We make motion components and sell them to model builders and small-robot makers. We have gear-cutting and moulding lines of our own, and assemble by hand at benches.
Customers keep asking us for a standard-size digital servo with metal gears. We need a design for one.

1. Volume is 30,000 a year. Factory cost should stay under €12 each, lead included.
2. At 6 V it must stall at no less than 15.8 kg cm and turn 60 degrees in 0.17 s. The supply is 4.5 to 6 V from a receiver, at no more than 3 A.
3. It must hold 5 kg on a 10 mm horn for long periods. It must also take a full stall on that horn, and a stall against its own end stops.
4. Travel is at least 170 degrees between stops, commanded by pulses of 1 to 2 ms at 50 Hz. Free play at the horn is under 1.5 degrees.
5. It fits the standard panel cut-out of 41.2 x 20.5 mm. The four mounting holes are 4.4 mm on 49.5 x 10 mm, open outward by 2.5 mm slots for rubber mounts. It may reach 35 mm below the mounting face and 17 mm above it.
6. Horns have the 25-tooth spline, 5.9 mm across, and an M3 screw.
7. The lead is about 300 mm long, with three wires and a JR-pattern plug of 2.54 mm pitch, supply in the middle.
8. Mass is at most 70 g without the lead.
9. It works in dust and grit. Immersion is not required.
10. A customer must be able to change the gears with a screwdriver alone, without press or soldering iron.
11. Parts whose direction sets polarity or centring must fit one way round only.
12. Our gear cutters start at module 0.3. We do not want to buy finer ones.

The designer's answer:

**What the horn asks for**

15.8 kg cm is 1.55 N m; I design for 1.57 N m. On a 10 mm horn that pulls the shaft sideways with 1.57 / 0.010 = 157 N. The lasting load of 5 kg asks 0.49 N m, so I rate the servo at 0.52 N m, a third of stall. Sixty degrees in 0.17 s is 353 degrees/s, or 59 rpm.

**Motor and ratio**

The price points to a brushed iron-core motor rather than a coreless or brushless one. A can 17 mm across and 19 mm long fits upright in a 20 mm wide case. It runs at 13,800 rpm and stalls at 10.3 mN m and 2.5 A. The speed sets the ratio: 13,800 / 59 is about 234, and the teeth below give just over 233. At 90 % a stage, 10.3 mN m x 233 x 0.9⁴ gives 1.57 N m.

Three stages would be cheaper, but the case width limits the wheels. With 11-tooth pinions, the last stage reaches 3:1 and the finer ones about 4.6:1, so three stages give 3 x 4.6 x 4.6, or about 63:1. Four stages do it: 11:49, 11:51, 13:49 and 11:33.

**Two axes in nearly the same place**

The first and third gears share a pin at x = -1. The second wheel is 15.7 mm across and has 0.3 mm of air on each side, so it must stay on the centre line. That puts its axis at x = -10.3, only 0.3 mm from the motor's. A pin beside the motor pinion has no room.

The pin therefore stands above the pinion. A hollow post on the deck houses the motor pinion and holds the pin 2.9 mm deep. The second wheel is a hat that covers the post. One side of the post is cut away, so that the first wheel reaches the pinion and drops straight down its own pin. This leaves only about 0.6 mm of post beside the pin.

**Teeth that carry a stall**

Working back from the output, the tooth forces at stall are 190, 79, 22 and 6 N. The first three stages use module 0.3, the finest cutter on hand. The last uses module 0.5 with 25 degree teeth, 4.8 mm wide. Its brass root is estimated at 250 MPa against a yield of 310. At module 0.3 the same face would carry about 5/3 of that and yield.

Materials follow the force:
- The first wheel is aluminium 7075, which is light and carries 6 N.
- The second wheel and the output gear are brass.
- The third wheel and all pinions are 42CrMo4.

The third mesh has the hardest-pressed flanks, so its pinion and wheel are hardened. Positive shift keeps the small pinions from undercutting, and equal negative shift on the wheels keeps the centre distances.

All gears are turned and hobbed. In the three gears on pins, the pinion's teeth run on through its wheel, turned down to 0.04 mm over the bore, and are pressed in without clocking.

**A short output shaft between two bearings**

Ball bearings go only on the output; the three gears between it and the motor run greased on bought 2 mm needle rollers, which saves money. A lower bearing wholly beneath the output gear's teeth would also have to clear the first wheel, and would lift the gear by about 1 mm. I set it inside the gear instead, round a hollow spigot of the deck.

The bearings are 9.6 mm apart between middles, and the horn pulls 4.55 mm above the upper one. At stall the upper takes 157 x 14.15 / 9.6 = 231 N from the horn and up to 58 N from the teeth, about 290 N in all. The lower can see about 226 N. Their static rating is about 220 N. Stalls may dent the races slightly, but handbooks accept a static safety of 0.5 for a slow shaft that need not run quietly, and 220 / 290 leaves 0.76. Rings of 6 x 10 mm will do. An open upper bearing would let grit down the shaft into the gears, so that one has rubber seals and is 3 mm wide. The lower one is open and 2.5 mm wide.

**Reading the angle and ending the travel**

A 5 kilohm potentiometer sits under the deck on the output axis. A magnetic sensor would not wear, but costs more. A nylon key passes through the spigot into a slot in the gear. Slot and blade lie 0.5 mm off centre, so they join one way only. A dowel on the deck enters a third hole in the motor's face and fixes its polarity.

A hardened 2 mm pin in the output gear, 6 mm from the axis, meets lugs in the top cover at 95 degrees each way. A stall presses it with 1.57 / 0.006 = 262 N. Each lug has a round seat and a boxed brace.

**Three mouldings and four screws**

An aluminium case would conduct the motor's heat better. Its walls hold 2 x (40.7 + 20) x 42 x 1 mm, plus three floors of 40.7 x 20 x 1.2 mm, about 8 cm³. At 1.34 g/cm³ more than glass-filled nylon it adds 11 g and takes 61 g to 72 g, over the limit. It would also need machining. At 30,000 a year, moulds for PA6-GF30 pay.

Walls are about 1 mm, with draft. Lips stand behind most of both seams, but not at the corners or at the lead's end of the lower one. Four 2 x 34 mm screws run up from the bottom and cut 5.7 mm of thread in the top cover, which saves inserts.

**Board and lead**

The 31 x 17 mm board lies under the motor. With soldered tags, nobody could change the motor pinion without an iron, so two spring contacts on the board's underside grip the tags. The board's outline and motor holes would also fit turned over, which would swap the motor's polarity. The contacts bar this: they then stand between motor and board, hold the board 2 mm too low and keep the bottom cover 1.9 mm open. Three wires with a loop of slack go to the potentiometer. The flat lead leaves through a rubber grommet squeezed between middle case and bottom cover. No state of the bridge's two control lines can short the supply.

**Assembly and changing gears**

Bushes, bearings, wheels and stop pin are pressed first. The potentiometer and motor go in from below, and the motor is screwed from above. Then come the pins, first gear, second gear, key, output gear and third gear. The top cover goes on after greasing. Board, grommet, bottom cover and screws follow.

The bearings are pressed by their outer rings only, and the inner rings slide. With four screws out, the top cover comes off and every gear but the motor pinion lifts out by hand, third gear first. For the motor pinion the bottom cover comes off too, the board pulls off the motor's tags, and two more screws free the motor.

**Check against the brief**

1. Volume suits moulding and hobbing. Cost is not costed, and must be added up against €12 before release; the brushed motor, plain pins, potentiometer and screws without inserts serve it.
2. Speed: just missed; 13,800 rpm / 233 gives 0.169 s unloaded, but the run-up and the drag of the gears take more than the 0.001 s that is left. Torque: just missed; the lead's 0.03 ohm leaves 1.57 x 2.4 / 2.43 = 1.55 N m, and the bridge and the contacts take more. The motor must run faster, on fewer turns, with the whole circuit below 2.4 ohm in step with the torque per ampere, or lower if the gears pass less than 90 % a stage; 3 A allows 6 / 3 = 2 ohm. The holding current of 0.83 A then rises. Whether the can has room for the copper, the 90 % a stage, the drag and the voltage lost in lead, bridge and contacts are to be tested. Voltage: to be tested at the low end, where 4.5 V leaves the 3.3 V regulator 1.2 V. Current: met, 2.5 A at stall. A reversal at full speed could draw nearly twice that, so the controller brakes the motor to rest before it drives it back.
3. Holding 5 kg: to be tested. The motor then turns about 0.83² x 2.4 = 1.7 W into heat, and the unhardened brass flanks will wear under lasting load. The winding's temperature must be worked out before release, and brass that wears too fast must give way to steel. Stall on a 10 mm horn: met for the bearings by calculation; 290 and 226 N exceed the bearings' 220, but the safety of 0.76 is above the 0.5 they need. On a 15 mm horn both stay under. The teeth are not shown: the output gear's 250 MPa of 310 assumes an even load, so its spread across the face must be worked out. Stall on the end stops: to be tested; the mean pressure on a lug is about 70 MPa. A lasting stall heats the motor with 15 W and could burn someone, so after 1 s the controller cuts it back to 0.83 A.
4. Travel: met, 190 degrees. Pulse response: to be tested. Play: to be tested; tooth backlash gives 0.55 degrees, and pins and bushes bring the estimate to 0.95.
5. Mount: met. The body is 40.7 x 20 mm, 31.8 mm below the mounting face and 14.9 above. The holes are 4.4 mm on 49.5 x 10 mm, with 2.5 mm slots. The grommet sticks out, so the servo tilts in lead end first; the diagonal just above the grommet is √(40.2² + 6.6²) = 40.7 mm, which passes a thin panel.
6. Spline and horn screw: met, 25 teeth on 5.9 mm and M3.
7. Lead and plug: met, about 300 mm, red supply wire in the middle, JR at 2.54 mm.
8. Mass: met, 61 g of 70.
9. Dust: to be tested. The upper bearing seals the shaft, the lead has a grommet and most of the seams a lip. The stretches of seam without a lip are the weak spot; if dust passes there, they need a gasket.
10. Gear change: met. Spare gears are sold with their pressed parts fitted, and the motor pinion comes on a spare motor. How well the contacts keep their grip under vibration is to be tested.
11. One way round: met for motor, potentiometer, key and control board.
12. Cutters: met, module 0.3 and 0.5. The spline is finer, but its 90 degree vees need only a plain angle cutter.

One more weak spot is the second gear. It can cock slightly on its pin, which loads one end of the third mesh. How far this raises the steel teeth's 440 MPa toward their yield of 750 must be worked out too.

The model that follows still has the motor of 2.4 ohm. The new winding and the sums still to be worked out hold up its release; the controller's program holds up only sales.

design.py (build123d, millimetres) builds the pieces and their assembly, and ends with product, the parts list, where each made piece names the folder of its shop programs. Its other words: bodies: what moves as one, the first standing still; joins: how the copies of a body hold; joints: a tree, each at 0 in the pose drawn; stops: copies that meet at the end of a range; couples: gears, screws, belts and cables; cables: drawn only; order: each copy with the way it comes from, and how far; show: about six seconds of the product at work; yearly: how many are made in a year; spec: the ratings, loads, sizes and flows of such a product; drives: what moves each axis; tools: tool points with their payload; tolerances: datums, sizes and fits that matter, by piece. Part 1 of 2:

FILE: design.py
"""The three case mouldings share one origin, under the middle of the case. All that turns is built on its own axis."""
from math import acos, cos, pi, radians, sin, tan
from typing import NamedTuple

from build123d import *


# ---- case, outside; its walls lean by their draft
CASE_L, CASE_W, CASE_R = 40.7, 20, 0.8  # widest at the underside of the ears
LOWER_SEAM, UPPER_SEAM, SEAM_BREAK = 4, 29.5, 0.2
DRAFT, INNER_DRAFT, COVER_DRAFT, SHUT_DRAFT = 0.5, 1, 2, 3
FOOT_R, NOTCH_R, NOTCH_H = 1, 2.2, 1.2  # the lower edge, and the corner notches for the screw heads
SHOULDER_Z, HUMP_Z, TOP_Z = 41.4, 41.9, 42.1
SLOPE_END_Z, SLOPE_MID, SLOPE_START_X = 38.4, (-10, 40.2), -2  # the shoulder falls toward the motor end
BROW_X, BROW_Z = 19.6, 36  # the output end leans in above this height
FIELD_W, FIELD_END_X, FIELD_R, EDGE_R = 18.2, 19.2, 0.4, 0.2  # raised flat and label hump
NOSE_TOE, NOSE_MID, NOSE_CROWN_X, NOSE_PLAN_R = (-18.6, 38.5), (-16.9, 40.6), -14.2, 36
WAVE_X, WAVE_LENGTH, WAVE_SWING, WAVE_W = -0.7, 8.4, 0.6, 1
RECESS_X, RECESS_L, RECESS_W, RECESS_DEPTH = -8.1, 10.6, 16.4, 0.4
LABEL_L, LABEL_W, LABEL_T, LABEL_R = RECESS_L - 0.4, RECESS_W - 0.4, 0.2, 0.5
BOSS_D, BOSS_Z, BOSS_FOOT_D, BOSS_FOOT_H, SHAFT_HOLE_D = 10.4, 42.8, 12.8, 0.2, 6.4
EAR_Z, EAR_T, EAR_W, EAR_SPAN, EAR_R = 31.8, 2.5, 17.6, 55.4, 0.8
MOUNT_X, MOUNT_Y, MOUNT_D, MOUNT_SLOT = 49.5, 10, 4.4, 2.5  # standard servo mount, 49.5 x 10
EAR_RIB_W, EAR_RIB_H, EAR_RIB_TIP_X, EAR_RIB_DRAFT = 1.8, 0.8, 24.4, 10
EAR_BLEND_R, EAR_RIB_R = 0.4, 0.4

# ---- case, inside
WALL, FLOOR_T, ROOF_Z, ROOF_T = 1, 1.2, 40.3, 1.2
LIP_T, LIP_H, LIP_PLAY, LIP_SIDE_L, LIP_END_L = 0.8, 0.7, 0.05, 29, 9.4
DECK_UNDER, DECK_Z = 26.1, 27.4
DECK_RIB_T, DECK_RIB_H, SPIGOT_BORE = 1.2, 1.5, 3.7  # a cone and three ribs brace the spigot of the lower bearing
SCREW_X, SCREW_Y, PILLAR_R = 17.9, 7.7, 2.05
SCREW_HOLE_D, PILOT_DEPTH, PASSAGE_D, PASSAGE_WAIST_Z = 2.3, 6.8, 2.2, 17  # two core pins meet at the waist
WEB_X, WEB_T, WEB_Z = -0.7, 1.1, 15  # wall between motor and electronics
LEDGE_X, LEDGE_W, RIB_Y, RIB_T, PROP_Y, PROP_T = 12.8, 1.3, 8.35, 2, 8.1, 1  # the board lies between two ribs and two props


class Gear(NamedTuple):
    module: float
    teeth: int
    shift: float
    backlash: float = 0.02
    pressure_angle: float = 20

    @property
    def pitch_r(self):
        return self.module * self.teeth / 2

    @property
    def tip_r(self):
        return self.pitch_r + self.module * (1 + self.shift)

    @property
    def root_r(self):
        return self.tip_r - 2.25 * self.module


# ---- gear train, four spur stages, 233:1
# Tooth roots at stall, with notch and rim, evenly loaded: 440 MPa at most in steel (yield 750), 250 in brass (yield 310).
# The second pinion and the third wheel are hardened; the other flanks are not, and bed in under stalls.
PINION_0, WHEEL_1 = Gear(0.3, 11, 0.4), Gear(0.3, 49, -0.4, 0.04)
PINION_1, WHEEL_2 = Gear(0.3, 11, 0.4), Gear(0.3, 51, -0.4, 0.04)
PINION_2, WHEEL_3 = Gear(0.3, 13, 0.45), Gear(0.3, 49, -0.45, 0.04)
PINION_3, WHEEL_4 = Gear(0.5, 11, 0.25, 0.02, 25), Gear(0.5, 33, -0.25, 0.03, 25)
OUTPUT_X = 10
CENTRE_X = OUTPUT_X - WHEEL_4.pitch_r - PINION_3.pitch_r
END_X = CENTRE_X - WHEEL_3.pitch_r - PINION_2.pitch_r
MOTOR_X = CENTRE_X - WHEEL_1.pitch_r - PINION_0.pitch_r
END_PLAY, GEAR_GAP, BREAK, LEAD_IN, SMALL_LEAD_IN = 0.1, 0.4, 0.1, 0.3, 0.2
FACE_0, FACE_1, FACE_2, FACE_3, FACE_4 = 2.2, 1, 1.2, 2.4, 4.8
BORE_1, BORE_2, BORE_3, BORE_LEAD_IN = 3.5, 4, 6, 0.15  # the wheels' bores: reamed, the third ground
STUB_PRESS = 0.04  # inside its wheel a pinion's teeth are turned down to this much over the bore, and bite like a knurl in aluminium and brass
HAT_D, HAT_BORE, HAT_WEB, HAT_EDGE = 10.4, 8.2, 2.2, 0.6

# ---- pins and bushes
PIN_D, CENTRE_PIN_L, END_PIN_L, PIN_EDGE = 2, 14.8, 9.8, 0.15  # needle rollers
PIN_BORE, BUSH_BORE = 2.03, 2.005  # stock reamers: to run on the bought pin once the wheel's press has closed the bore, and to slide over the pins
PINION_2_BORE = 2.02  # sized last, after hardening; its brass wheel closes it less, and more play would let the hat cock
PIN_RELIEF_D, PIN_RELIEF_H = 2.3, 0.2
BUSH_D, BUSH_L, BUSH_BOSS_D, BUSH_PROUD = 4, 1.8, 6.2, 0.2
BUSH_PRESS, PIN_PRESS = 0.04, 0.02
POST_D, POST_HEAD_D, POST_ROOF_T = 7.6, 5, 1.1  # the post houses the motor pinion and carries the end pin
WELL_GAP, WELL_R = 0.15, 0.3  # post and spigot are cut back, so that the first wheel drops straight down its pin

# ---- heights in the gear case
GEAR_1_Z = DECK_Z + BUSH_PROUD + END_PLAY
WHEEL_2_Z = GEAR_1_Z + FACE_1 + GEAR_GAP
GEAR_3_Z = WHEEL_2_Z + FACE_2 + GEAR_GAP
WHEEL_4_Z = GEAR_3_Z + END_PLAY
WHEEL_3_Z = WHEEL_4_Z + FACE_4 + GEAR_GAP
GEARS_TOP = WHEEL_3_Z + FACE_3
HAT_TOP = WHEEL_3_Z - GEAR_GAP
HAT_H, PINION_2_Z = HAT_TOP - WHEEL_2_Z, HAT_TOP - HAT_WEB
PINION_0_Z = GEAR_1_Z + FACE_1 + 2 * END_PLAY - FACE_0
WINDOW_Z = PINION_0_Z + FACE_0 + GEAR_GAP
PINS_TOP = ROOF_Z - END_PLAY
PINION_1_L, PINION_2_L, PINION_3_L = GEAR_3_Z - END_PLAY - GEAR_1_Z, GEARS_TOP - PINION_2_Z, GEARS_TOP - GEAR_3_Z

# ---- output shaft
SPLINE_TEETH, SPLINE_D, SPLINE_ROOT_D = 25, 5.9, 5.3  # 25T servo horn spline
SPLINE_TOP, SPLINE_L, SPLINE_R, SPLINE_SINK_D = 46.7, 4, 0.7, 4.2
HORN_THREAD, HORN_PITCH, HORN_DEPTH, HORN_DRILL_DEPTH = 3, 0.5, 5, 6.5  # M3 horn screw
BEARING_BORE, BEARING_D, BEARING_W, SEALED_W = 6, 10, 2.5, 3  # MR106, open below and sealed above
HUB_PRESS, COVER_PRESS, SPIGOT_PLAY, JOURNAL_PLAY = 0.01, 0.06, 0.02, 0.01  # outer rings are pressed, inner rings slide
INNER_RING_D, BALLS_D, BALLS_BACK = 7.2, 8.9, 0.25
OUTPUT_Z, UPPER_BEARING_Z, DECK_SHOULDER_D, MOUTH_D, OUTPUT_FLOAT = 29.3, 38.65, 6.9, 10.7, 0.15
SEAT_TOP, JOURNAL_Z = UPPER_BEARING_Z + SEALED_W, UPPER_BEARING_Z - OUTPUT_FLOAT
HUB_D, SHOULDER_D, NECK_D, RELIEF_D, RELIEF_H, HOUSING_D = 12, 6.6, 5.1, 8.8, 0.3, 12.4
SLOT_W, SLOT_L, SLOT_DEPTH, SLOT_Y = 1.5, 4, 2.2, 0.5  # off centre, so that it takes the potentiometer key one way round only
STOP_R, STOP_D, STOP_L, STOP_DEPTH, TRAVEL = 6, 2, 6, 3.4, 95
LUG_T, LUG_Y, BRACE_L, BRACE_Y, BRACE_POCKET = 1.6, 4.6, 3.8, 5.4, (1.2, 2.2)  # a cored box behind each lug takes the 260 N of a stall
CRADLE_D, CRADLE_DEPTH = 2.05, 0.7  # the stop pin lands in a round seat of the lug

# ---- motor, potentiometer, board
MOTOR_D, MOTOR_L, MOTOR_Z, MOTOR_CAP, MOTOR_CAP_D, MOTOR_R = 17, 19, 24.6, 2.5, 16.2, 0.7
MOTOR_BOSS_D, MOTOR_BOSS_H, MOTOR_TAIL_D, MOTOR_SHAFT_D, MOTOR_KNURL_D = 5, 1.2, 4, 2, 2.015
MOTOR_SCREW_Y, MOTOR_THREAD, MOTOR_THREAD_L, MOTOR_SCREW_L, MOTOR_SCREW_Z = 6, 1.6, 2.5, 3, 26
MOTOR_PAD_D, MOTOR_HOLE_D, MOTOR_SINK_D, MOTOR_PLAY, SHAFT_PLAY = 5.6, 1.8, 3.5, 0.04, 0.04
DOWEL_R, DOWEL_D, DOWEL_H, DOWEL_PLAY, DOWEL_RIB_T = 6, 1.5, 1, 0.1, 2  # a dowel of the deck enters the motor's third hole, which sets screw holes and polarity
TAG_Y, TAG_W, TAG_T, TAG_L = 6, 1.5, 0.3, 3
CLIP_W, CLIP_H, CLIP_T, CLIP_NIP = 2.6, 2, 0.2, 0.04  # the contacts under the board, which grip the motor's tags
POT_Z, POT_D, POT_H, POT_BUSH_D, POT_BUSH_H, POT_PLAY = 25.1, 12, 4.5, 4, 2.2, 0.1  # the deck is thicker over it
POT_SHAFT_D, POT_SHAFT_TOP, POT_FLAT = 2, 30.5, 0.5
POT_LUG_R, POT_LUG_W, POT_LUG_H, POT_RING_H = 4.9, 1.2, 1, 2
POT_TAG_Y, POT_TAG_PITCH, POT_TAG_W, POT_TAG_L = -4.3, 2, 1, 1.5
POT_SCREW_R, POT_SCREW_ANGLE, POT_SCREW_L, POT_BOSS_D, POT_NIP = 8, 145, 5, 4.2, 0.1  # its boss is short by the nip, so that the head bears on the potentiometer
KEY_D, KEY_BLADE_L, KEY_PLAY, KEY_GAP, KEY_MOUTH_D, KEY_MOUTH_H = 3.4, 3, 0.1, 0.3, 2.4, 0.9
KEY_BLADE_H = 2  # the key is gated on its blade's tip, and the slot leaves room for the stub of the gate
CRUSH, CRUSH_W, BLADE_RIB_PITCH, FLAT_RIB_PITCH = 0.04, 0.35, 1.1, 1  # ribs that take up the key's play
BOARD_L, BOARD_W, BOARD_T, BOARD_CORNER, BOARD_HOLE_D, TAG_HOLE_D = 31, 17, 0.8, 2, 4.2, 1.7
LEAD_PAD_X, LEAD_PAD_PITCH, LEAD_HOLE_D, POT_PAD_Y, POT_HOLE_D = 14, 2.3, 1, -6.6, 0.9
BOARD_Z = MOTOR_Z - MOTOR_L - BOARD_T
POT_BACK, POT_SEAT_TOP = POT_Z - POT_H, POT_Z + POT_BUSH_H + END_PLAY
KEY_Z = POT_Z + POT_BUSH_H + KEY_GAP
SLOT_Z = OUTPUT_Z + BEARING_W + RELIEF_H

# ---- screws, lead, grommet, plug
SCREW_D, SCREW_PITCH, PILOT_D, CASE_SCREW_L, CASE_THREAD_L = 2, 0.6, 1.7, 34, 8  # thread-forming, for plastics
SCREW_HEAD_D, POT_HEAD_H, POT_WASHER_D, WASHER_T, MOTOR_HEAD = 3.6, 1.6, 6, 0.5, (3.2, 1.3)
WIRE_D, POT_WIRE_D, POT_WIRE_BEND, POT_LOOP_Y = 1.3, 0.8, 2.5, 2
LEAD_PAD_Z, LEAD_Z = BOARD_Z - WIRE_D / 2, 4.3
GROMMET_END_X, GROMMET_NECK, GROMMET_ROOT, GROMMET_FLANGE, FLANGE_T = 25.6, (5.7, 3), (6.8, 3.8), (7.6, 4.6), 0.9
NECK_SQUEEZE, LEAD_SLOT = 0.3, (3.7, 1.1)  # the notch squeezes the neck, and the slot the lead
GROMMET_NECK_L, GROMMET_R, FLANGE_R = WALL + 0.05, 0.8, 0.6
GROMMET_X = CASE_L / 2 - (EAR_Z - LEAD_Z - GROMMET_FLANGE[1] / 2) * tan(radians(DRAFT))
PLUG_L, PLUG_W, PLUG_T, PLUG_PITCH, PLUG_KEY = 14, 7.9, 2.7, 2.54, 0.6  # JR servo plug
CONTACT_L, CONTACT_W, CONTACT_BACK, PLUG_MOUTH, LATCH_WINDOW = 11, 1.6, 2, 0.9, (3, 1.4)
HEADER_PIN = 0.64  # square pin of a 2.54 header

CORNERS = [(sx * SCREW_X, sy * SCREW_Y) for sx in (-1, 1) for sy in (-1, 1)]
MOTOR_SCREWS = [(MOTOR_X, side * MOTOR_SCREW_Y) for side in (-1, 1)]
POT_SCREW = (OUTPUT_X + POT_SCREW_R * cos(radians(POT_SCREW_ANGLE)), POT_SCREW_R * sin(radians(POT_SCREW_ANGLE)))
LEAD_PADS = [(LEAD_PAD_X, side * LEAD_PAD_PITCH) for side in (1, 0, -1)]
POT_PADS = [(OUTPUT_X + k * POT_TAG_PITCH, POT_PAD_Y) for k in (-1, 0, 1)]
UP, DOWN = (Align.CENTER, Align.CENTER, Align.MIN), (Align.CENTER, Align.CENTER, Align.MAX)


# ---------------------------------------------------------------- sketches and bodies that pieces share
def level(z):
    return Plane.XY.offset(z)


def drafted(outline, height, angle):
    """A sketch drawn up (or down) by height, its sides leaning in by angle."""
    solids = []
    for face in outline.faces():
        with BuildPart() as body:
            extrude(face, height, dir=(0, 0, 1))
            draft(body.faces().filter_by(Plane.XY, reverse=True), Plane(face.center(), z_dir=(0, 0, height)), angle)
        solids.append(body.solid())
    return solids


def case_size(z, inset=0):
    """Length and width of the case at a height under the ears, measured inset from its skin."""
    less = 2 * (inset + (EAR_Z - z) * tan(radians(DRAFT)))
    return CASE_L - less, CASE_W - less


def case_outline(z):
    with BuildSketch(level(z)) as outline:
        RectangleRounded(*case_size(z), CASE_R - (CASE_W - case_size(z)[1]) / 2)
    return outline.sketch


def room(seam, z, inset, pillar_r, angle):
    """The drafted room inside a wall from a seam to the height z, less the four corner pillars of the screws."""
    root_r = pillar_r + abs(z - seam) * tan(radians(angle))
    with BuildPart() as hollow:
        with BuildSketch(level(seam), mode=Mode.PRIVATE) as plan:
            Rectangle(*case_size(seam, inset))
        add(drafted(plan.sketch, z - seam, angle))
        with BuildSketch(level(z), mode=Mode.PRIVATE) as plan:
            with GridLocations(2 * (SCREW_X + root_r), 2 * (SCREW_Y + root_r), 2, 2):
                RectangleRounded(4 * root_r, 4 * root_r, root_r)
        add(drafted(plan.sketch, seam - z, angle), mode=Mode.SUBTRACT)
    return hollow.part


def lips(z, seam, ends):
    """The lips that stand inside the wall of the next moulding, between its pillars."""
    length, width = case_size(seam, WALL + LIP_PLAY + LIP_T / 2)
    with BuildSketch(level(z)) as outline:
        with GridLocations(0, width, 1, 2):
            Rectangle(LIP_SIDE_L, LIP_T)
        with Locations(*[(end * length / 2, 0) for end in ends]):
            Rectangle(LIP_T, LIP_END_L)
    return outline.sketch


def peg(x, y, z0, z1, d, angle=DRAFT):
    """A drafted round boss or core pin, d across at z0 and slimmer toward z1."""
    with BuildPart() as body:
        with Locations(Plane((x, y, z0), x_dir=(1, 0, 0), z_dir=(0, 0, z1 - z0))):
            if angle:
                Cone(d / 2, d / 2 - abs(z1 - z0) * tan(radians(angle)), abs(z1 - z0), align=UP)
            else:
                Cylinder(d / 2, abs(z1 - z0), align=UP)
    return body.part


def lead_in(x, y, z, d, way, size=LEAD_IN):
    """The 45 degree mouth of a hole that runs from z in that way."""
    return peg(x, y, z, z + way * 1.5 * size, d + 2 * size, 45)


def turned(points):
    """Half the section of a round piece, from (radius, height) corners."""
    with BuildSketch(Plane.XZ) as section:
        with BuildLine():
            Polyline(*points, close=True)
        make_face()
    return section.sketch


def tooth_gaps(gear, z=0):
    """The gaps between involute teeth; a tooth points along +x."""
    angle = radians(gear.pressure_angle)
    base_r, outer_r = gear.pitch_r * cos(angle), gear.tip_r + 0.1 * gear.module
    thickness = gear.module * (pi / 2 + 2 * gear.shift * tan(angle)) - gear.backlash

    def flank_point(r):
        roll = acos(min(base_r / r, 1))
        half_gap = pi / gear.teeth - thickness / (2 * gear.pitch_r) - (tan(angle) - angle) + (tan(roll) - roll)
        return r * cos(half_gap), r * sin(half_gap)

    start_r = gear.root_r + 0.25 * gear.module
    flank = [flank_point(start_r + (outer_r - start_r) * k / 5) for k in range(6)]
    other = [(x, -y) for x, y in flank]
    with BuildSketch() as gap:
        with BuildLine():
            Spline(*flank)
            ThreePointArc(flank[0], (gear.root_r, 0), other[0])
            Spline(*other)
            Polyline(other[-1], (outer_r + gear.module, 0), flank[-1])
        make_face()
    with BuildSketch(level(z)) as gaps:
        with PolarLocations(0, gear.teeth, start_angle=180 / gear.teeth):
            add(gap.sketch)
    return gaps.sketch


# ---------------------------------------------------------------- top cover
def above_slope(drop=0):
    """What lies above the falling shoulder, or above the ceiling that follows it."""
    toe, start = (-CASE_L / 2, SLOPE_END_Z - drop), (SLOPE_START_X, SHOULDER_Z - drop)
    with BuildPart() as body:
        with BuildSketch(Plane.XZ):
            with BuildLine():
                ThreePointArc(toe, (SLOPE_MID[0], SLOPE_MID[1] - drop), start)
                Polyline(start, (CASE_L, start[1]), (CASE_L, SPLINE_TOP), (toe[0], SPLINE_TOP), toe)
            make_face()
        extrude(amount=CASE_W, both=True)
    return body.part


def within_nose(inset=0):
    """What lies behind the nose of the hump, which is round in plan and in section."""
    axis_x, low = NOSE_TOE[0] + NOSE_PLAN_R, SLOPE_END_Z - 2 * ROOF_T
    toe, mid, crown = [(x + inset, z - inset) for x, z in (NOSE_TOE, NOSE_MID, (NOSE_CROWN_X, HUMP_Z))]
    with BuildPart() as body:
        with BuildSketch(Plane.XZ):
            with BuildLine():
                ThreePointArc(toe, mid, crown)
                Polyline(crown, (axis_x, crown[1]), (axis_x, low), (toe[0] - 0.5, low), toe)
            make_face()
        revolve(axis=Axis((axis_x, 0, 0), (0, 0, 1)))
    return body.part.rotate(Axis((axis_x, 0, 0), (0, 0, 1)), 90)


def raised_field(way):
    """The label hump (-1) or the flat round the output (1); a wavy groove runs between them."""
    x, reach = WAVE_X + way * WAVE_W / 2, 1.25 * WAVE_LENGTH
    with BuildPart() as field:
        with BuildSketch(level(TOP_Z), mode=Mode.PRIVATE) as plan:
            with Locations((FIELD_END_X, 0)):
                RectangleRounded(FIELD_END_X + CASE_L / 2, FIELD_W, FIELD_R, align=(Align.MAX, Align.CENTER))
        add(drafted(plan.sketch, SLOPE_END_Z - TOP_Z, -INNER_DRAFT))
        with BuildSketch(level(SLOPE_END_Z)):
            with BuildLine():
                for k in range(-2, 3):
                    y = k * WAVE_LENGTH / 2
                    ThreePointArc((x, y - WAVE_LENGTH / 4), (x - WAVE_SWING * (-1) ** k, y), (x, y + WAVE_LENGTH / 4))
                Polyline((x, reach), (way * CASE_L, reach), (way * CASE_L, -reach), (x, -reach))
            make_face()
        extrude(amount=BOSS_Z - SLOPE_END_Z, dir=(0, 0, 1), mode=Mode.INTERSECT)
        if way < 0:
            add(within_nose(), mode=Mode.INTERSECT)
        else:
            fillet(field.edges().group_by(Axis.Z)[-1], EDGE_R)
    return field.part


def ear_blends():
    """The coves between the ears and the end walls."""
    top = EAR_Z + EAR_T
    wall_x = CASE_L / 2 - EAR_T * tan(radians(COVER_DRAFT))
    with BuildPart() as blends:
        with BuildSketch(Plane.XZ) as section:
            Polygon((0, EAR_Z), (wall_x + 2 * EAR_BLEND_R, EAR_Z), (wall_x + 2 * EAR_BLEND_R, top), (wall_x, top),
                    (wall_x - 2 * EAR_BLEND_R * tan(radians(COVER_DRAFT)), top + 2 * EAR_BLEND_R), (0, top + 2 * EAR_BLEND_R), align=None)
            fillet(section.vertices().sort_by_distance((wall_x, top))[0], EAR_BLEND_R)
            mirror(about=Plane.YZ)
        extrude(amount=EAR_W / 2 - 2 * EDGE_R, both=True)
    return blends.part


def ear_ribs():
    with BuildPart() as ribs:
        with BuildSketch(level(EAR_Z + EAR_T), mode=Mode.PRIVATE) as plan:
            SlotOverall(2 * EAR_RIB_TIP_X, EAR_RIB_W)
        add(drafted(plan.sketch, EAR_RIB_H, EAR_RIB_DRAFT))
        fillet(ribs.edges().group_by(Axis.Z)[-1], EAR_RIB_R)
    return ribs.part


def gear_room():
    """The hollow of the top cover, before its bosses."""
    with BuildPart() as hump:
        with BuildSketch(level(SLOPE_END_Z - ROOF_T - 1), mode=Mode.PRIVATE) as plan:
            Rectangle(SCREW_X - PILLAR_R - WALL / 2, FIELD_W - 2 * WALL, align=(Align.MAX, Align.CENTER))
        add(drafted(plan.sketch, ROOF_Z - (SLOPE_END_Z - ROOF_T - 1), INNER_DRAFT))
        add(within_nose(WALL), mode=Mode.INTERSECT)
    with BuildPart() as hollow:
        add(room(UPPER_SEAM, ROOF_Z, WALL, PILLAR_R, INNER_DRAFT))
        add(above_slope(SHOULDER_Z - ROOF_Z), mode=Mode.SUBTRACT)
        add(hump.part)
    return hollow.part


def make_top_cover():
    stop_x, stop_y = OUTPUT_X + STOP_R * cos(radians(TRAVEL)), STOP_R * sin(radians(TRAVEL))
    lug_face = stop_x - STOP_D / 2
    with BuildPart() as cover:
        add(drafted(case_outline(EAR_Z), UPPER_SEAM - EAR_Z, DRAFT))
        chamfer(cover.edges().group_by(Axis.Z)[0], SEAM_BREAK)
        add(drafted(case_outline(EAR_Z), SHOULDER_Z - EAR_Z, COVER_DRAFT))
        add(above_slope(), mode=Mode.SUBTRACT)
        with BuildSketch(Plane.XZ):
            Polygon((CASE_L / 2, BROW_Z), (CASE_L / 2, SHOULDER_Z), (BROW_X, SHOULDER_Z), align=None)
        extrude(amount=CASE_W, both=True, mode=Mode.SUBTRACT)
        add([raised_field(-1), raised_field(1)])
        with BuildSketch(level(HUMP_Z), mode=Mode.PRIVATE) as plan:
            with Locations((RECESS_X, 0)):
                RectangleRounded(RECESS_L, RECESS_W, FIELD_R)
        add(drafted(plan.sketch, -RECESS_DEPTH, SHUT_DRAFT), mode=Mode.SUBTRACT)
        # output boss
        add(peg(OUTPUT_X, 0, TOP_Z, TOP_Z + BOSS_FOOT_H, BOSS_FOOT_D, 45))
        add(peg(OUTPUT_X, 0, TOP_Z, BOSS_Z, BOSS_D, SHUT_DRAFT))
        fillet(cover.edges().group_by(Axis.Z)[-1], EDGE_R)
        # ears, each with a rib and two slotted holes
        with BuildSketch(level(EAR_Z), mode=Mode.PRIVATE) as plan:
            RectangleRounded(EAR_SPAN, EAR_W, EAR_R)
        add(drafted(plan.sketch, EAR_T, INNER_DRAFT))
        fillet(cover.faces().filter_by(Plane.XY).filter_by_position(Axis.Z, EAR_Z + 1, EAR_Z + EAR_T + 1).edges().filter_by(lambda e: abs(e.center().X) > CASE_L / 2 + 1), EDGE_R)
        add([ear_blends(), ear_ribs()])
        with BuildSketch(level(EAR_Z + EAR_T), mode=Mode.PRIVATE) as plan:
            with GridLocations(MOUNT_X, MOUNT_Y, 2, 2):
                Circle(MOUNT_D / 2)
            with GridLocations(MOUNT_X + MOUNT_D, MOUNT_Y, 2, 2):
                Rectangle(MOUNT_D, MOUNT_SLOT)
        add(drafted(plan.sketch, -EAR_T, DRAFT), mode=Mode.SUBTRACT)
        # inside: bearing housing, bush bosses, stop lugs and the screws' holes
        add(gear_room(), mode=Mode.SUBTRACT)
        add(peg(OUTPUT_X, 0, ROOF_Z, UPPER_BEARING_Z, HOUSING_D))
        for x in (CENTRE_X, END_X):
            add(peg(x, 0, ROOF_Z, ROOF_Z - BUSH_L + BUSH_PROUD, BUSH_BOSS_D))
        with BuildSketch(level(WHEEL_3_Z), mode=Mode.PRIVATE) as plan:
            with Locations((lug_face + CRADLE_DEPTH, LUG_Y)):
                Rectangle(LUG_T + CRADLE_DEPTH, FIELD_W / 2 - LUG_Y, align=(Align.MAX, Align.MIN))
            with Locations((lug_face, BRACE_Y)):
                Rectangle(BRACE_L, FIELD_W / 2 - BRACE_Y, align=(Align.MAX, Align.MIN))
            mirror(about=Plane.XZ)
        add(drafted(plan.sketch, ROOF_Z - WHEEL_3_Z, -DRAFT))
        with BuildSketch(level(WHEEL_3_Z), mode=Mode.PRIVATE) as plan:
            with Locations((lug_face - LUG_T, BRACE_Y + WALL)):
                Rectangle(*BRACE_POCKET, align=(Align.MAX, Align.MIN))
            mirror(about=Plane.XZ)
        add(drafted(plan.sketch, ROOF_Z - WHEEL_3_Z, DRAFT), mode=Mode.SUBTRACT)
        for side in (-1, 1):
            add(peg(stop_x, side * stop_y, WHEEL_3_Z, UPPER_BEARING_Z, CRADLE_D), mode=Mode.SUBTRACT)
        add(peg(OUTPUT_X, 0, WHEEL_3_Z, UPPER_BEARING_Z, MOUTH_D), mode=Mode.SUBTRACT)
        add(peg(OUTPUT_X, 0, UPPER_BEARING_Z, SEAT_TOP, BEARING_D - COVER_PRESS, 0), mode=Mode.SUBTRACT)
        add(lead_in(OUTPUT_X, 0, UPPER_BEARING_Z, BEARING_D, 1), mode=Mode.SUBTRACT)
        add(peg(OUTPUT_X, 0, ROOF_Z, SEAT_TOP + RELIEF_H, RELIEF_D), mode=Mode.SUBTRACT)
        add(peg(OUTPUT_X, 0, BOSS_Z, ROOF_Z, SHAFT_HOLE_D), mode=Mode.SUBTRACT)
        for x in (CENTRE_X, END_X):
            add(peg(x, 0, ROOF_Z - BUSH_L, ROOF_Z, BUSH_D - BUSH_PRESS, 0), mode=Mode.SUBTRACT)
            add(peg(x, 0, ROOF_Z, ROOF_Z + PIN_RELIEF_H, PIN_RELIEF_D), mode=Mode.SUBTRACT)
            add(lead_in(x, 0, ROOF_Z - BUSH_L + BUSH_PROUD, BUSH_D, 1, SMALL_LEAD_IN), mode=Mode.SUBTRACT)
        for x, y in CORNERS:
            add(peg(x, y, UPPER_SEAM, UPPER_SEAM + PILOT_DEPTH, PILOT_D, 0), mode=Mode.SUBTRACT)
            add(lead_in(x, y, UPPER_SEAM, PILOT_D, 1), mode=Mode.SUBTRACT)
    return cover.part


def make_label():
    with BuildPart() as label:
        with BuildSketch():
            RectangleRounded(LABEL_L, LABEL_W, LABEL_R)
        extrude(amount=LABEL_T)
    return label.part


# ---------------------------------------------------------------- middle case and bottom cover
def pinion_room():
    """The core pin that forms the motor's pilot, closed all round, and hollows the post above it."""
    with BuildPart() as hollow:
        add(peg(MOTOR_X, 0, MOTOR_Z, DECK_Z, MOTOR_BOSS_D + MOTOR_PLAY))
        add(peg(MOTOR_X, 0, DECK_Z, WINDOW_Z, MOTOR_BOSS_D - 2 * END_PLAY, SHUT_DRAFT))
        add(lead_in(MOTOR_X, 0, MOTOR_Z, MOTOR_BOSS_D, 1, SMALL_LEAD_IN))
    return hollow.part


def wheel_well():
    """The way of the first wheel down to the deck, which opens the post's window."""
    with BuildPart() as well:
        add(peg(CENTRE_X, 0, DECK_Z, HAT_TOP, 2 * (WHEEL_1.tip_r + WELL_GAP), -DRAFT))
        fillet(well.edges().group_by(Axis.Z)[0], WELL_R)
    return well.part


def grommet_notch(way):
    """The grommet's notch, from the lower seam up (1) or down (-1)."""
    with BuildPart() as notch:
        with BuildSketch(level(LOWER_SEAM), mode=Mode.PRIVATE) as plan:
            with Locations((CASE_L / 2, 0)):
                Rectangle(4 * WALL, GROMMET_NECK[0] - NECK_SQUEEZE)
        add(drafted(plan.sketch, LEAD_Z + way * (GROMMET_NECK[1] - NECK_SQUEEZE) / 2 - LOWER_SEAM, DRAFT))
    return notch.part


def make_middle_case():
    post_top = PINION_2_Z - END_PLAY
    waist = PASSAGE_D + 2 * tan(radians(DRAFT)) * (PASSAGE_WAIST_Z - LOWER_SEAM)
    with BuildPart() as case:
        add(drafted(case_outline(UPPER_SEAM), LOWER_SEAM - UPPER_SEAM, DRAFT))
        chamfer(case.edges().group_by(Axis.Z)[0], SEAM_BREAK / 2)
        add(grommet_notch(1), mode=Mode.SUBTRACT)
        # above the deck: lips, the post and the spigot of the lower bearing
        add(room(UPPER_SEAM, DECK_Z, WALL + LIP_PLAY + LIP_T, PILLAR_R, SHUT_DRAFT), mode=Mode.SUBTRACT)
        add(drafted(lips(UPPER_SEAM, UPPER_SEAM, (-1, 1)), LIP_H, SHUT_DRAFT))
        add(peg(END_X, 0, DECK_Z, WINDOW_Z + POST_ROOF_T, POST_D, INNER_DRAFT))
        add(peg(END_X, 0, WINDOW_Z, post_top, POST_HEAD_D, INNER_DRAFT))
        add(peg(OUTPUT_X, 0, OUTPUT_Z, DECK_Z, DECK_SHOULDER_D, -45))
        add(peg(OUTPUT_X, 0, OUTPUT_Z, OUTPUT_Z + BEARING_W - END_PLAY, BEARING_BORE - SPIGOT_PLAY, 0))
        chamfer(case.edges().filter_by(GeomType.CIRCLE).filter_by_position(Axis.X, 0, CASE_L).group_by(Axis.Z)[-1], LEAD_IN)
        fillet(case.edges().filter_by(GeomType.CIRCLE).filter_by_position(Axis.Z, OUTPUT_Z - BREAK, OUTPUT_Z + BREAK).sort_by(SortBy.RADIUS)[0], BREAK)
        with BuildSketch(level(DECK_Z), mode=Mode.PRIVATE) as plan:
            with Locations((OUTPUT_X, 0)):
                Rectangle(DECK_RIB_T, CASE_W - 2 * WALL)
                Rectangle(CASE_L / 2 - WALL - OUTPUT_X, DECK_RIB_T, align=(Align.MIN, Align.CENTER))
        add(drafted(plan.sketch, DECK_RIB_H, INNER_DRAFT))
        add(wheel_well(), mode=Mode.SUBTRACT)
        # below the deck: the motor's seat, its wall, the potentiometer's seat and the board's ledges
        add(room(LOWER_SEAM, DECK_UNDER, WALL, PILLAR_R, DRAFT), mode=Mode.SUBTRACT)
        add(peg(END_X, 0, DECK_UNDER, MOTOR_Z, POST_D))
        for x, y in MOTOR_SCREWS:
            add(peg(x, y, DECK_UNDER, MOTOR_Z, MOTOR_PAD_D))
        with BuildSketch(level(DECK_UNDER), mode=Mode.PRIVATE) as plan:
            with Locations(((WALL - CASE_L) / 2, 0)):
                Rectangle(CASE_L / 2 + END_X, DOWEL_RIB_T, align=(Align.MIN, Align.CENTER))
        add(drafted(plan.sketch, MOTOR_Z - DECK_UNDER, DRAFT))
        add(peg(MOTOR_X - DOWEL_R, 0, MOTOR_Z, MOTOR_Z - DOWEL_H, DOWEL_D))
        chamfer(case.edges().filter_by(GeomType.CIRCLE).filter_by_position(Axis.Z, MOTOR_Z - 1.5 * DOWEL_H, MOTOR_Z - DOWEL_H / 2), LEAD_IN)
        add(peg(CENTRE_X, 0, DECK_UNDER, MOTOR_Z, BUSH_BOSS_D))
        with BuildSketch(level(DECK_UNDER), mode=Mode.PRIVATE) as plan:
            with Locations((WEB_X, 0)):
                Rectangle(WEB_T, CASE_W - WALL)
        add(drafted(plan.sketch, WEB_Z - DECK_UNDER, DRAFT))
        with BuildSketch(level(DECK_UNDER), mode=Mode.PRIVATE) as plan:
            with GridLocations(0, 2 * RIB_Y, 1, 2):
                with Locations((LEDGE_X, 0)):
                    Rectangle(LEDGE_W, RIB_T)
        add(drafted(plan.sketch, BOARD_Z + BOARD_T - DECK_UNDER, DRAFT))
        add(peg(OUTPUT_X, 0, DECK_UNDER, POT_Z - POT_RING_H, POT_D + 2 * WALL))
        add(peg(*POT_SCREW, DECK_UNDER, POT_BACK + POT_NIP, POT_BOSS_D))
        add(peg(OUTPUT_X, 0, POT_BACK, POT_Z, POT_D + 2 * POT_PLAY), mode=Mode.SUBTRACT)
        # holes
        add(pinion_room(), mode=Mode.SUBTRACT)
        add(peg(END_X, 0, post_top, PINS_TOP - END_PIN_L, PIN_D - PIN_PRESS, 0), mode=Mode.SUBTRACT)
        add(lead_in(END_X, 0, post_top, PIN_D, -1, SMALL_LEAD_IN), mode=Mode.SUBTRACT)
        add(peg(CENTRE_X, 0, DECK_Z, DECK_Z + BUSH_PROUD - BUSH_L, BUSH_D - BUSH_PRESS, 0), mode=Mode.SUBTRACT)
        add(lead_in(CENTRE_X, 0, DECK_Z, BUSH_D, -1, SMALL_LEAD_IN), mode=Mode.SUBTRACT)
        add(peg(CENTRE_X, 0, DECK_Z, PINS_TOP - CENTRE_PIN_L, PIN_RELIEF_D), mode=Mode.SUBTRACT)
        add(peg(OUTPUT_X, 0, POT_Z, POT_SEAT_TOP, POT_BUSH_D + 2 * POT_PLAY), mode=Mode.SUBTRACT)
        add(peg(OUTPUT_X, 0, POT_SEAT_TOP, SLOT_Z, SPIGOT_BORE, -DRAFT), mode=Mode.SUBTRACT)
        add(lead_in(OUTPUT_X, 0, OUTPUT_Z + BEARING_W - END_PLAY, SPIGOT_BORE, -1, SMALL_LEAD_IN), mode=Mode.SUBTRACT)
        with BuildSketch(level(POT_Z), mode=Mode.PRIVATE) as plan:
            with Locations((OUTPUT_X + POT_LUG_R, 0)):
                Rectangle(POT_LUG_W + POT_PLAY, POT_LUG_W + POT_PLAY)
        add(drafted(plan.sketch, POT_LUG_H + POT_PLAY, DRAFT), mode=Mode.SUBTRACT)
        add(peg(*POT_SCREW, POT_BACK, DECK_Z, PILOT_D, 0), mode=Mode.SUBTRACT)
        add(lead_in(*POT_SCREW, POT_BACK + POT_NIP, PILOT_D, 1, SMALL_LEAD_IN), mode=Mode.SUBTRACT)
        for x, y in MOTOR_SCREWS:
            add(peg(x, y, DECK_Z, MOTOR_SCREW_Z, MOTOR_SINK_D), mode=Mode.SUBTRACT)
            add(peg(x, y, DECK_Z, MOTOR_Z, MOTOR_HOLE_D, 0), mode=Mode.SUBTRACT)
        for x, y in CORNERS:
            add(peg(x, y, LOWER_SEAM, PASSAGE_WAIST_Z, waist), mode=Mode.SUBTRACT)
            add(peg(x, y, PASSAGE_WAIST_Z, UPPER_SEAM, PASSAGE_D, -DRAFT), mode=Mode.SUBTRACT)
    return case.part


def make_bottom_cover():
    with BuildPart() as cover:
        with BuildSketch(level(LOWER_SEAM), mode=Mode.PRIVATE) as plan:
            RectangleRounded(*case_size(LOWER_SEAM), CASE_R)
        add(drafted(plan.sketch, -LOWER_SEAM, COVER_DRAFT))
        with BuildSketch(mode=Mode.PRIVATE) as plan:
            with GridLocations(2 * (SCREW_X + NOTCH_R), 2 * (SCREW_Y + NOTCH_R), 2, 2):
                RectangleRounded(4 * NOTCH_R, 4 * NOTCH_R, NOTCH_R)
        add(drafted(plan.sketch, NOTCH_H, SHUT_DRAFT), mode=Mode.SUBTRACT)
        foot = cover.faces().sort_by(Axis.Z)[0].edges()
        fillet(foot.filter_by(lambda e: min(abs(e.center().X), abs(e.center().Y)) < WALL), FOOT_R)
        add(grommet_notch(-1), mode=Mode.SUBTRACT)
        # inside: lips, and two props under the board
        add(room(LOWER_SEAM, FLOOR_T, WALL, NOTCH_R + WALL, DRAFT), mode=Mode.SUBTRACT)
        add(drafted(lips(FLOOR_T, LOWER_SEAM, (-1,)), LOWER_SEAM + LIP_H - FLOOR_T, DRAFT))
        with BuildSketch(level(FLOOR_T), mode=Mode.PRIVATE) as plan:
            with GridLocations(0, case_size(LOWER_SEAM, WALL)[1], 1, 2):
                Rectangle(LIP_SIDE_L, LIP_T)
            with Locations((-case_size(LOWER_SEAM, WALL)[0] / 2, 0)):
                Rectangle(LIP_T, LIP_END_L)
        add(drafted(plan.sketch, LOWER_SEAM - FLOOR_T, DRAFT))
        with BuildSketch(level(FLOOR_T), mode=Mode.PRIVATE) as plan:
            with Locations(*[(LEDGE_X, side * PROP_Y) for side in (-1, 1)]):
                Rectangle(LEDGE_W, PROP_T)
        add(drafted(plan.sketch, BOARD_Z - END_PLAY - FLOOR_T, DRAFT))
        for x, y in CORNERS:
            add(peg(x, y, LOWER_SEAM, NOTCH_H, SCREW_HOLE_D), mode=Mode.SUBTRACT)
    return cover.part


def make_grommet():
    """Along +x from the outer face of the case, round the flat lead."""
    with BuildPart() as grommet:
        with BuildSketch(Plane.YZ):
            Rectangle(*GROMMET_NECK)
        extrude(amount=-GROMMET_NECK_L)
        with BuildSketch(Plane.YZ, Plane.YZ.offset(-GROMMET_NECK_L - FLANGE_T)):
            RectangleRounded(*GROMMET_FLANGE, FLANGE_R)
        extrude(amount=FLANGE_T)
        with BuildSketch(Plane.YZ.offset(FLANGE_T)):
            RectangleRounded(*GROMMET_ROOT, GROMMET_R)
        with BuildSketch(Plane.YZ.offset(GROMMET_END_X - GROMMET_X)):
            RectangleRounded(*GROMMET_NECK, GROMMET_R)
        loft()
        with BuildSketch(Plane.YZ):
            SlotOverall(*LEAD_SLOT)
        extrude(amount=GROMMET_END_X, both=True, mode=Mode.SUBTRACT)
    return grommet.part


# ---------------------------------------------------------------- gears
def pinion_body(pinion, length, stub, wheel_bore, pin_bore=PIN_BORE):
    """It runs on its pin; its lower end is turned down over stub for its wheel."""
    low, tip, bore = (wheel_bore + STUB_PRESS) / 2, pinion.tip_r, pin_bore / 2
    with BuildPart() as body:
        revolve(turned([(bore, 0), (low - SMALL_LEAD_IN, 0), (low, SMALL_LEAD_IN), (low, stub), (tip, stub), (tip, length - BREAK), (tip - BREAK, length), (bore, length)]), Axis.Z)
        chamfer(body.edges().filter_by(GeomType.CIRCLE).group_by(SortBy.RADIUS)[0], BORE_LEAD_IN)
        extrude(tooth_gaps(pinion), length, dir=(0, 0, 1), mode=Mode.SUBTRACT)
    return body.part


def wheel_body(wheel, face, bore):
    """Its pinion enters from above."""
    with BuildPart() as body:
        Cylinder(wheel.tip_r, face, align=UP)
        with Locations((0, 0, face)):
            CounterSinkHole(bore / 2, bore / 2 + BORE_LEAD_IN, face, 90)
        extrude(tooth_gaps(wheel), face, dir=(0, 0, 1), mode=Mode.SUBTRACT)
    return body.part


def make_motor_pinion():
    """Pressed on until it is flush with the end of the motor's shaft."""
    with BuildPart() as pinion:
        Cylinder(PINION_0.tip_r, FACE_0, align=UP)
        chamfer(pinion.edges().filter_by(GeomType.CIRCLE), BREAK)
        with Locations(Plane.YX):
            CounterSinkHole(MOTOR_SHAFT_D / 2, MOTOR_SHAFT_D / 2 + BORE_LEAD_IN, FACE_0, 90)
        extrude(tooth_gaps(PINION_0), FACE_0, dir=(0, 0, 1), mode=Mode.SUBTRACT)
    return pinion.part


def make_pinion_1():
    return pinion_body(PINION_1, PINION_1_L, FACE_1, BORE_1)


def make_pinion_2():
    return pinion_body(PINION_2, PINION_2_L, HAT_WEB, BORE_2, PINION_2_BORE)


def make_pinion_3():
    return pinion_body(PINION_3, PINION_3_L, FACE_3, BORE_3)


def make_wheel_1():
    return wheel_body(WHEEL_1, FACE_1, BORE_1)


def make_wheel_3():
    return wheel_body(WHEEL_3, FACE_3, BORE_3)


def make_wheel_2():
    """The hat, which covers the post."""
    with BuildPart() as hat:
        Cylinder(HAT_D / 2, HAT_H, align=UP)
        chamfer(hat.edges().group_by(Axis.Z)[-1], HAT_EDGE)
        Cylinder(WHEEL_2.tip_r, FACE_2, align=UP)
        Cylinder(HAT_BORE / 2, HAT_H - HAT_WEB, align=UP, mode=Mode.SUBTRACT)
        with Locations((0, 0, HAT_H)):
            CounterSinkHole(BORE_2 / 2, BORE_2 / 2 + BORE_LEAD_IN, HAT_WEB, 90)
        extrude(tooth_gaps(WHEEL_2), FACE_2, dir=(0, 0, 1), mode=Mode.SUBTRACT)
    return hat.part


def make_output_gear():
    teeth_z, seat_z, top = WHEEL_4_Z - OUTPUT_Z, JOURNAL_Z - OUTPUT_Z, SPLINE_TOP - OUTPUT_Z
    vee = 1.1 * (SPLINE_D - SPLINE_ROOT_D) / 2
    with BuildPart() as gear:
        with Locations((0, 0, top)):
            Cylinder(SPLINE_D / 2, SPLINE_L, align=DOWN)
        fillet(gear.edges().group_by(Axis.Z)[-1], SPLINE_R)
        with BuildSketch(level(top)):
            with PolarLocations(SPLINE_ROOT_D / 2, SPLINE_TEETH):  # 90 degree vees
                Polygon((0, 0), (vee, -vee), (vee, vee), align=None)
        extrude(amount=-SPLINE_L, dir=(0, 0, 1), mode=Mode.SUBTRACT)
        # hub, wheel, shoulder, journal and neck
        seat_r, seat_top = (BEARING_BORE - JOURNAL_PLAY) / 2, SEAT_TOP - OUTPUT_Z
        revolve(turned([(0, 0), (HUB_D / 2, 0), (HUB_D / 2, teeth_z), (WHEEL_4.tip_r, teeth_z), (WHEEL_4.tip_r, teeth_z + FACE_4),
                        (SHOULDER_D / 2, teeth_z + FACE_4), (SHOULDER_D / 2, seat_z), (seat_r, seat_z), (seat_r, seat_top - LEAD_IN),
                        (seat_r - LEAD_IN, seat_top), (NECK_D / 2, seat_top), (NECK_D / 2, top - SPLINE_L), (0, top - SPLINE_L)]), Axis.Z)
        extrude(tooth_gaps(WHEEL_4, teeth_z), FACE_4, dir=(0, 0, 1), mode=Mode.SUBTRACT)
        with Locations((0, 0, top)):
            CounterSinkHole(HORN_THREAD / 2, SPLINE_SINK_D / 2, HORN_DEPTH, 90)
            Hole((HORN_THREAD - HORN_PITCH) / 2, HORN_DRILL_DEPTH)
        # seat of the lower bearing, the key's slot and the stop pin's hole
        Cylinder((BEARING_D - HUB_PRESS) / 2, BEARING_W, align=UP, mode=Mode.SUBTRACT)
        add(lead_in(0, 0, 0, BEARING_D, 1, SMALL_LEAD_IN), mode=Mode.SUBTRACT)
        Cylinder(RELIEF_D / 2, BEARING_W + RELIEF_H, align=UP, mode=Mode.SUBTRACT)
        with BuildSketch(level(SLOT_Z - OUTPUT_Z)):
            with Locations((0, SLOT_Y)):
                SlotOverall(SLOT_L, SLOT_W)
        extrude(amount=SLOT_DEPTH, mode=Mode.SUBTRACT)
        chamfer(gear.faces().filter_by(Plane.XY).sort_by_distance((0, 0, SLOT_Z - OUTPUT_Z))[0].inner_wires().edges(), LEAD_IN)
        with Locations((STOP_R, 0, teeth_z + FACE_4)):
            Hole(STOP_D / 2, STOP_DEPTH)
    return gear.part


def make_bush():
    """Knurled outside, so that it bites into its moulded seat."""
    with BuildPart() as bush:
        Cylinder(BUSH_D / 2, BUSH_L, align=UP)
        chamfer(bush.edges().filter_by(GeomType.CIRCLE), BREAK)
        Cylinder(BUSH_BORE / 2, BUSH_L, align=UP, mode=Mode.SUBTRACT)
        add(lead_in(0, 0, BUSH_L, BUSH_BORE, -1, SMALL_LEAD_IN), mode=Mode.SUBTRACT)
    return bush.part


def pot_shaft_outline(play):
    with BuildSketch() as outline:
        Circle((POT_SHAFT_D + play) / 2)
        with Locations((0, POT_SHAFT_D / 2 - POT_FLAT + play / 2)):
            Rectangle(2 * POT_SHAFT_D, POT_SHAFT_D, align=(Align.CENTER, Align.MIN), mode=Mode.SUBTRACT)
    return outline.sketch


def make_key():
    """Couples the potentiometer's flatted shaft to the slot of the output gear, on crush ribs at both ends."""
    height = SLOT_Z - KEY_GAP - KEY_Z
    with BuildPart() as key:
        with BuildSketch(level(height)):
            with Locations((0, SLOT_Y)):
                SlotOverall(KEY_BLADE_L, SLOT_W + 2 * CRUSH)
        extrude(amount=KEY_BLADE_H)
        chamfer(key.edges().group_by(Axis.Z)[-1], LEAD_IN)
        with BuildSketch(level(height)):
            with Locations((0, SLOT_Y)):
                SlotOverall(KEY_BLADE_L - KEY_PLAY, SLOT_W - KEY_PLAY)
            with GridLocations(BLADE_RIB_PITCH, 0, 2, 1):
                Rectangle(CRUSH_W, KEY_D)
        extrude(amount=KEY_BLADE_H, mode=Mode.INTERSECT)
        add(peg(0, 0, 0, height, KEY_D))
        with BuildSketch():
            add(pot_shaft_outline(KEY_PLAY))
            with Locations((-FLAT_RIB_PITCH / 2, POT_SHAFT_D / 2), (FLAT_RIB_PITCH / 2, POT_SHAFT_D / 2), (0, -POT_SHAFT_D / 2)):
                Rectangle(CRUSH_W, POT_SHAFT_D, mode=Mode.SUBTRACT)
            add(pot_shaft_outline(-2 * CRUSH))
        extrude(amount=POT_SHAFT_TOP - KEY_Z, dir=(0, 0, 1), mode=Mode.SUBTRACT)
        add(peg(0, 0, 0, KEY_MOUTH_H, KEY_MOUTH_D, 45), mode=Mode.SUBTRACT)
    return key.part


def make_board():
    """The controller's side is up here, and faces the bottom cover in the servo."""
    with BuildPart() as board:
        with BuildSketch() as outline:
            Rectangle(BOARD_L, BOARD_W)
            chamfer(outline.vertices(), BOARD_CORNER)
            with Locations((MOTOR_X, 0)):
                Circle(BOARD_HOLE_D / 2, mode=Mode.SUBTRACT)
                with GridLocations(0, 2 * TAG_Y, 1, 2):
                    Circle(TAG_HOLE_D / 2, mode=Mode.SUBTRACT)
            with Locations(*[(x, -y) for x, y in POT_PADS]):
                Circle(POT_HOLE_D / 2, mode=Mode.SUBTRACT)
            with Locations(*LEAD_PADS):
                Circle(LEAD_HOLE_D / 2, mode=Mode.SUBTRACT)
        extrude(amount=BOARD_T)
    return board.part


def make_motor_contact():
    """A foot on z = 0, soldered round the board's hole, and two leaves toward +z that grip the tag."""
    with BuildPart() as clip:
        Box(CLIP_W, CLIP_W, CLIP_T, align=UP)
        Box(TAG_W, TAG_T + 2 * CLIP_T, CLIP_H, align=UP)
        Box(TAG_HOLE_D, TAG_T - CLIP_NIP, 3 * CLIP_H, mode=Mode.SUBTRACT)
    return clip.part


def make_motor():
    with BuildPart() as motor:
        Cylinder(MOTOR_D / 2, MOTOR_L - MOTOR_CAP, align=DOWN)
        fillet(motor.edges().group_by(Axis.Z)[-1], MOTOR_R)
        Cylinder(MOTOR_CAP_D / 2, MOTOR_L, align=DOWN)
        Cylinder(MOTOR_BOSS_D / 2, MOTOR_BOSS_H, align=UP)
        chamfer(motor.edges().group_by(Axis.Z)[-1], LEAD_IN)
        Cylinder((MOTOR_SHAFT_D + SHAFT_PLAY) / 2, 2 * (MOTOR_L - MOTOR_CAP), mode=Mode.SUBTRACT)
        with GridLocations(0, 2 * MOTOR_SCREW_Y, 1, 2):
            Cylinder(MOTOR_THREAD / 2, MOTOR_THREAD_L, align=DOWN, mode=Mode.SUBTRACT)
        with Locations((-DOWEL_R, 0, 0)):
            Cylinder((DOWEL_D + DOWEL_PLAY) / 2, MOTOR_THREAD_L, align=DOWN, mode=Mode.SUBTRACT)
        with Locations((0, 0, -MOTOR_L)):
            Cylinder(MOTOR_TAIL_D / 2, MOTOR_BOSS_H, align=DOWN)
            with GridLocations(0, 2 * TAG_Y, 1, 2):
                Box(TAG_W, TAG_T, TAG_L, align=DOWN)
    return motor.part

def make_motor_shaft():
    top = PINION_0_Z + FACE_0 - MOTOR_Z
    with BuildPart() as shaft:
        with Locations((0, 0, top)):
            Cylinder(MOTOR_SHAFT_D / 2, top + MOTOR_L - MOTOR_CAP - END_PLAY, align=DOWN)
            Cylinder(MOTOR_KNURL_D / 2, FACE_0, align=DOWN)  # lightly knurled; the crests flatten in the steel pinion
        chamfer(shaft.edges().group_by(Axis.Z)[-1], SMALL_LEAD_IN)
    return shaft.part


def make_pot():
    with BuildPart() as pot:
        Cylinder(POT_D / 2, POT_H, align=DOWN)
        chamfer(pot.edges().group_by(Axis.Z)[-1], LEAD_IN)
        Cylinder(POT_BUSH_D / 2, POT_BUSH_H, align=UP)
        Cylinder((POT_SHAFT_D + SHAFT_PLAY) / 2, POT_H, mode=Mode.SUBTRACT)
        with Locations((POT_LUG_R, 0)):
            Box(POT_LUG_W, POT_LUG_W, POT_LUG_H, align=UP)
        with Locations((0, POT_TAG_Y, -POT_H)):
            with GridLocations(POT_TAG_PITCH, 0, 3, 1):
                Box(POT_TAG_W, TAG_T, POT_TAG_L, align=DOWN)
    return pot.part


def make_pot_shaft():
    top = POT_SHAFT_TOP - POT_Z
    with BuildPart() as shaft:
        with Locations((0, 0, top)):
            Cylinder(POT_SHAFT_D / 2, top + POT_H / 2 - END_PLAY, align=DOWN)
        chamfer(shaft.edges().group_by(Axis.Z)[-1], SMALL_LEAD_IN)
        with Locations((0, POT_SHAFT_D - POT_FLAT, POT_BUSH_H)):
            Box(POT_SHAFT_D, POT_SHAFT_D, top, align=UP, mode=Mode.SUBTRACT)
    return shaft.part


def make_inner_ring(width=BEARING_W):
    with BuildPart() as ring:
        Cylinder(INNER_RING_D / 2, width, align=UP)
        Cylinder(BEARING_BORE / 2, width, align=UP, mode=Mode.SUBTRACT)
        chamfer(ring.edges().filter_by(GeomType.CIRCLE).group_by(SortBy.RADIUS)[0], BREAK)
    return ring.part


def make_outer_ring(width=BEARING_W):
    with BuildPart() as ring:
        Cylinder(BEARING_D / 2, width, align=UP)
        chamfer(ring.edges().filter_by(GeomType.CIRCLE), BREAK)
        Cylinder((INNER_RING_D + SHAFT_PLAY) / 2, width, align=UP, mode=Mode.SUBTRACT)
        with Locations((0, 0, 0), (0, 0, width)):  # balls and cage, or the seals, lie back from the faces
            Cylinder(BALLS_D / 2, 2 * BALLS_BACK, mode=Mode.SUBTRACT)
    return ring.part


def roller(d, length):
    with BuildPart() as pin:
        Cylinder(d / 2, length, align=UP)
        chamfer(pin.edges().filter_by(GeomType.CIRCLE), PIN_EDGE)
    return pin.part


def make_centre_pin():
    return roller(PIN_D, CENTRE_PIN_L)


def make_end_pin():
    return roller(PIN_D, END_PIN_L)


def make_stop_pin():
    return roller(STOP_D, STOP_L)


def pan_screw(d, length, head_d, head_h, washer_d=0):
    """A cross-recessed pan head on z = 0, its shank toward -z."""
    with BuildPart() as screw:
        Cylinder(head_d / 2, head_h, align=UP)
        fillet(screw.edges().group_by(Axis.Z)[-1], 0.55 * head_h)
        if washer_d:
            Cylinder(washer_d / 2, WASHER_T, align=UP)
        Cylinder(d / 2, length, align=DOWN)
        chamfer(screw.edges().group_by(Axis.Z)[0], 0.15 * d)
        for turn in (0, 90):
            with BuildSketch(level(head_h), mode=Mode.PRIVATE) as plan:
                Rectangle(d, d / 4, rotation=turn)
            add(drafted(plan.sketch, -0.7 * head_h, 8), mode=Mode.SUBTRACT)
    return screw.part


def make_case_screw():
    return pan_screw(SCREW_D, CASE_SCREW_L, SCREW_HEAD_D, NOTCH_H - END_PLAY)


def make_pot_screw():
    return pan_screw(SCREW_D, POT_SCREW_L, SCREW_HEAD_D, POT_HEAD_H, POT_WASHER_D)


def make_motor_screw():
    return pan_screw(MOTOR_THREAD, MOTOR_SCREW_L, *MOTOR_HEAD)


def make_plug():
    """The lead enters at x = 0; two bevelled edges key it."""
    with BuildPart() as plug:
        Box(PLUG_L, PLUG_W, PLUG_T, align=(Align.MIN, Align.CENTER, Align.CENTER))
        chamfer(plug.edges().filter_by(Axis.X).group_by(Axis.Z)[0], PLUG_KEY)
        with GridLocations(0, PLUG_PITCH, 1, 3):
            Box(2 * (CONTACT_BACK + CONTACT_L), CONTACT_W, CONTACT_W, mode=Mode.SUBTRACT)
            Box(2 * PLUG_L, PLUG_MOUTH, PLUG_MOUTH, mode=Mode.SUBTRACT)
            with Locations((0.6 * PLUG_L, 0, 0)):  # windows of the contacts' latches
                Box(*LATCH_WINDOW, PLUG_T, align=UP, mode=Mode.SUBTRACT)
    return plug.part


def make_contact():
    with BuildPart() as contact:
        Box(CONTACT_L, CONTACT_W, CONTACT_W, align=(Align.MIN, Align.CENTER, Align.CENTER))
        with Locations((CONTACT_L, 0, 0)):
            Box(CONTACT_L, HEADER_PIN, HEADER_PIN, mode=Mode.SUBTRACT)
    return contact.part


# ---------------------------------------------------------------- the lead, about 300 long: (place of the red wire, way to the brown one)
COIL_Y, COIL_R, COIL_X, COIL_PITCH, COIL_TURNS = -7.3, 10.5, 53, 13, 2.5
PLUG_AT = (COIL_X + COIL_PITCH * COIL_TURNS + 4, 11, PLUG_T / 2)
LEAD_CURL = [((29.8, 0, 5.6), (0, 1, 0)), ((33, -0.3, 8.3), (0, 1, 0)), ((36.8, -1.6, 15), (-0.1, 0.9, 0.1)), ((42.3, -3.6, 20.4), (-0.1, 0.3, 0.8)),
             ((46, -10.2, 22.5), (-0.7, -0.1, 0.7)), ((46.4, -16.6, 18.2), (-1, 0, 0)), ((45.8, -17, 10), (-1, 0, 0)), ((45.8, -12.5, 2.7), (-1, 0, 0)),
             ((46.6, -5, 0.9), (-1, 0, 0)), ((49.3, 2, 6), (-1, 0, 0)), ((50, 1.5, 14.5), (-1, 0, 0))]


def lead_wire(side):
    """Points and headings of one wire: side 1 is brown, 0 red and -1 orange."""
    coil = [((COIL_X + COIL_PITCH * k / 6, COIL_Y - COIL_R * sin(k * pi / 3), COIL_R + 0.8 + COIL_R * cos(k * pi / 3)), (-1, 0, 0)) for k in range(round(6 * COIL_TURNS) + 1)]
    plug_x, plug_y, plug_z = PLUG_AT
    way = [((GROMMET_END_X, 0, LEAD_Z), (0, 1, 0)), *LEAD_CURL, *coil, ((plug_x, plug_y - 10, plug_z), (-1, 0, 0))]
    points = [((LEAD_PAD_X, side * LEAD_PAD_PITCH, LEAD_PAD_Z), (1, 0, 0)), ((GROMMET_X - WALL - FLANGE_T, side * WIRE_D, LEAD_Z), (1, 0, 0))]
    for k, (place, across) in enumerate(way):
        heading = Vector(1, 0, 0) if k == 0 else Vector(0, 1, 0) if k == len(way) - 1 else (Vector(way[k + 1][0]) - Vector(way[k - 1][0])).normalized()
        across = (Vector(across) - heading * heading.dot(Vector(across))).normalized()
        points.append((Vector(place) + across * side * WIRE_D, heading))
    points += [((plug_x - side * PLUG_PITCH, plug_y + depth, plug_z), (0, 1, 0)) for depth in (0, CONTACT_BACK)]
    return [["case", list(place), list(heading)] for place, heading in points]
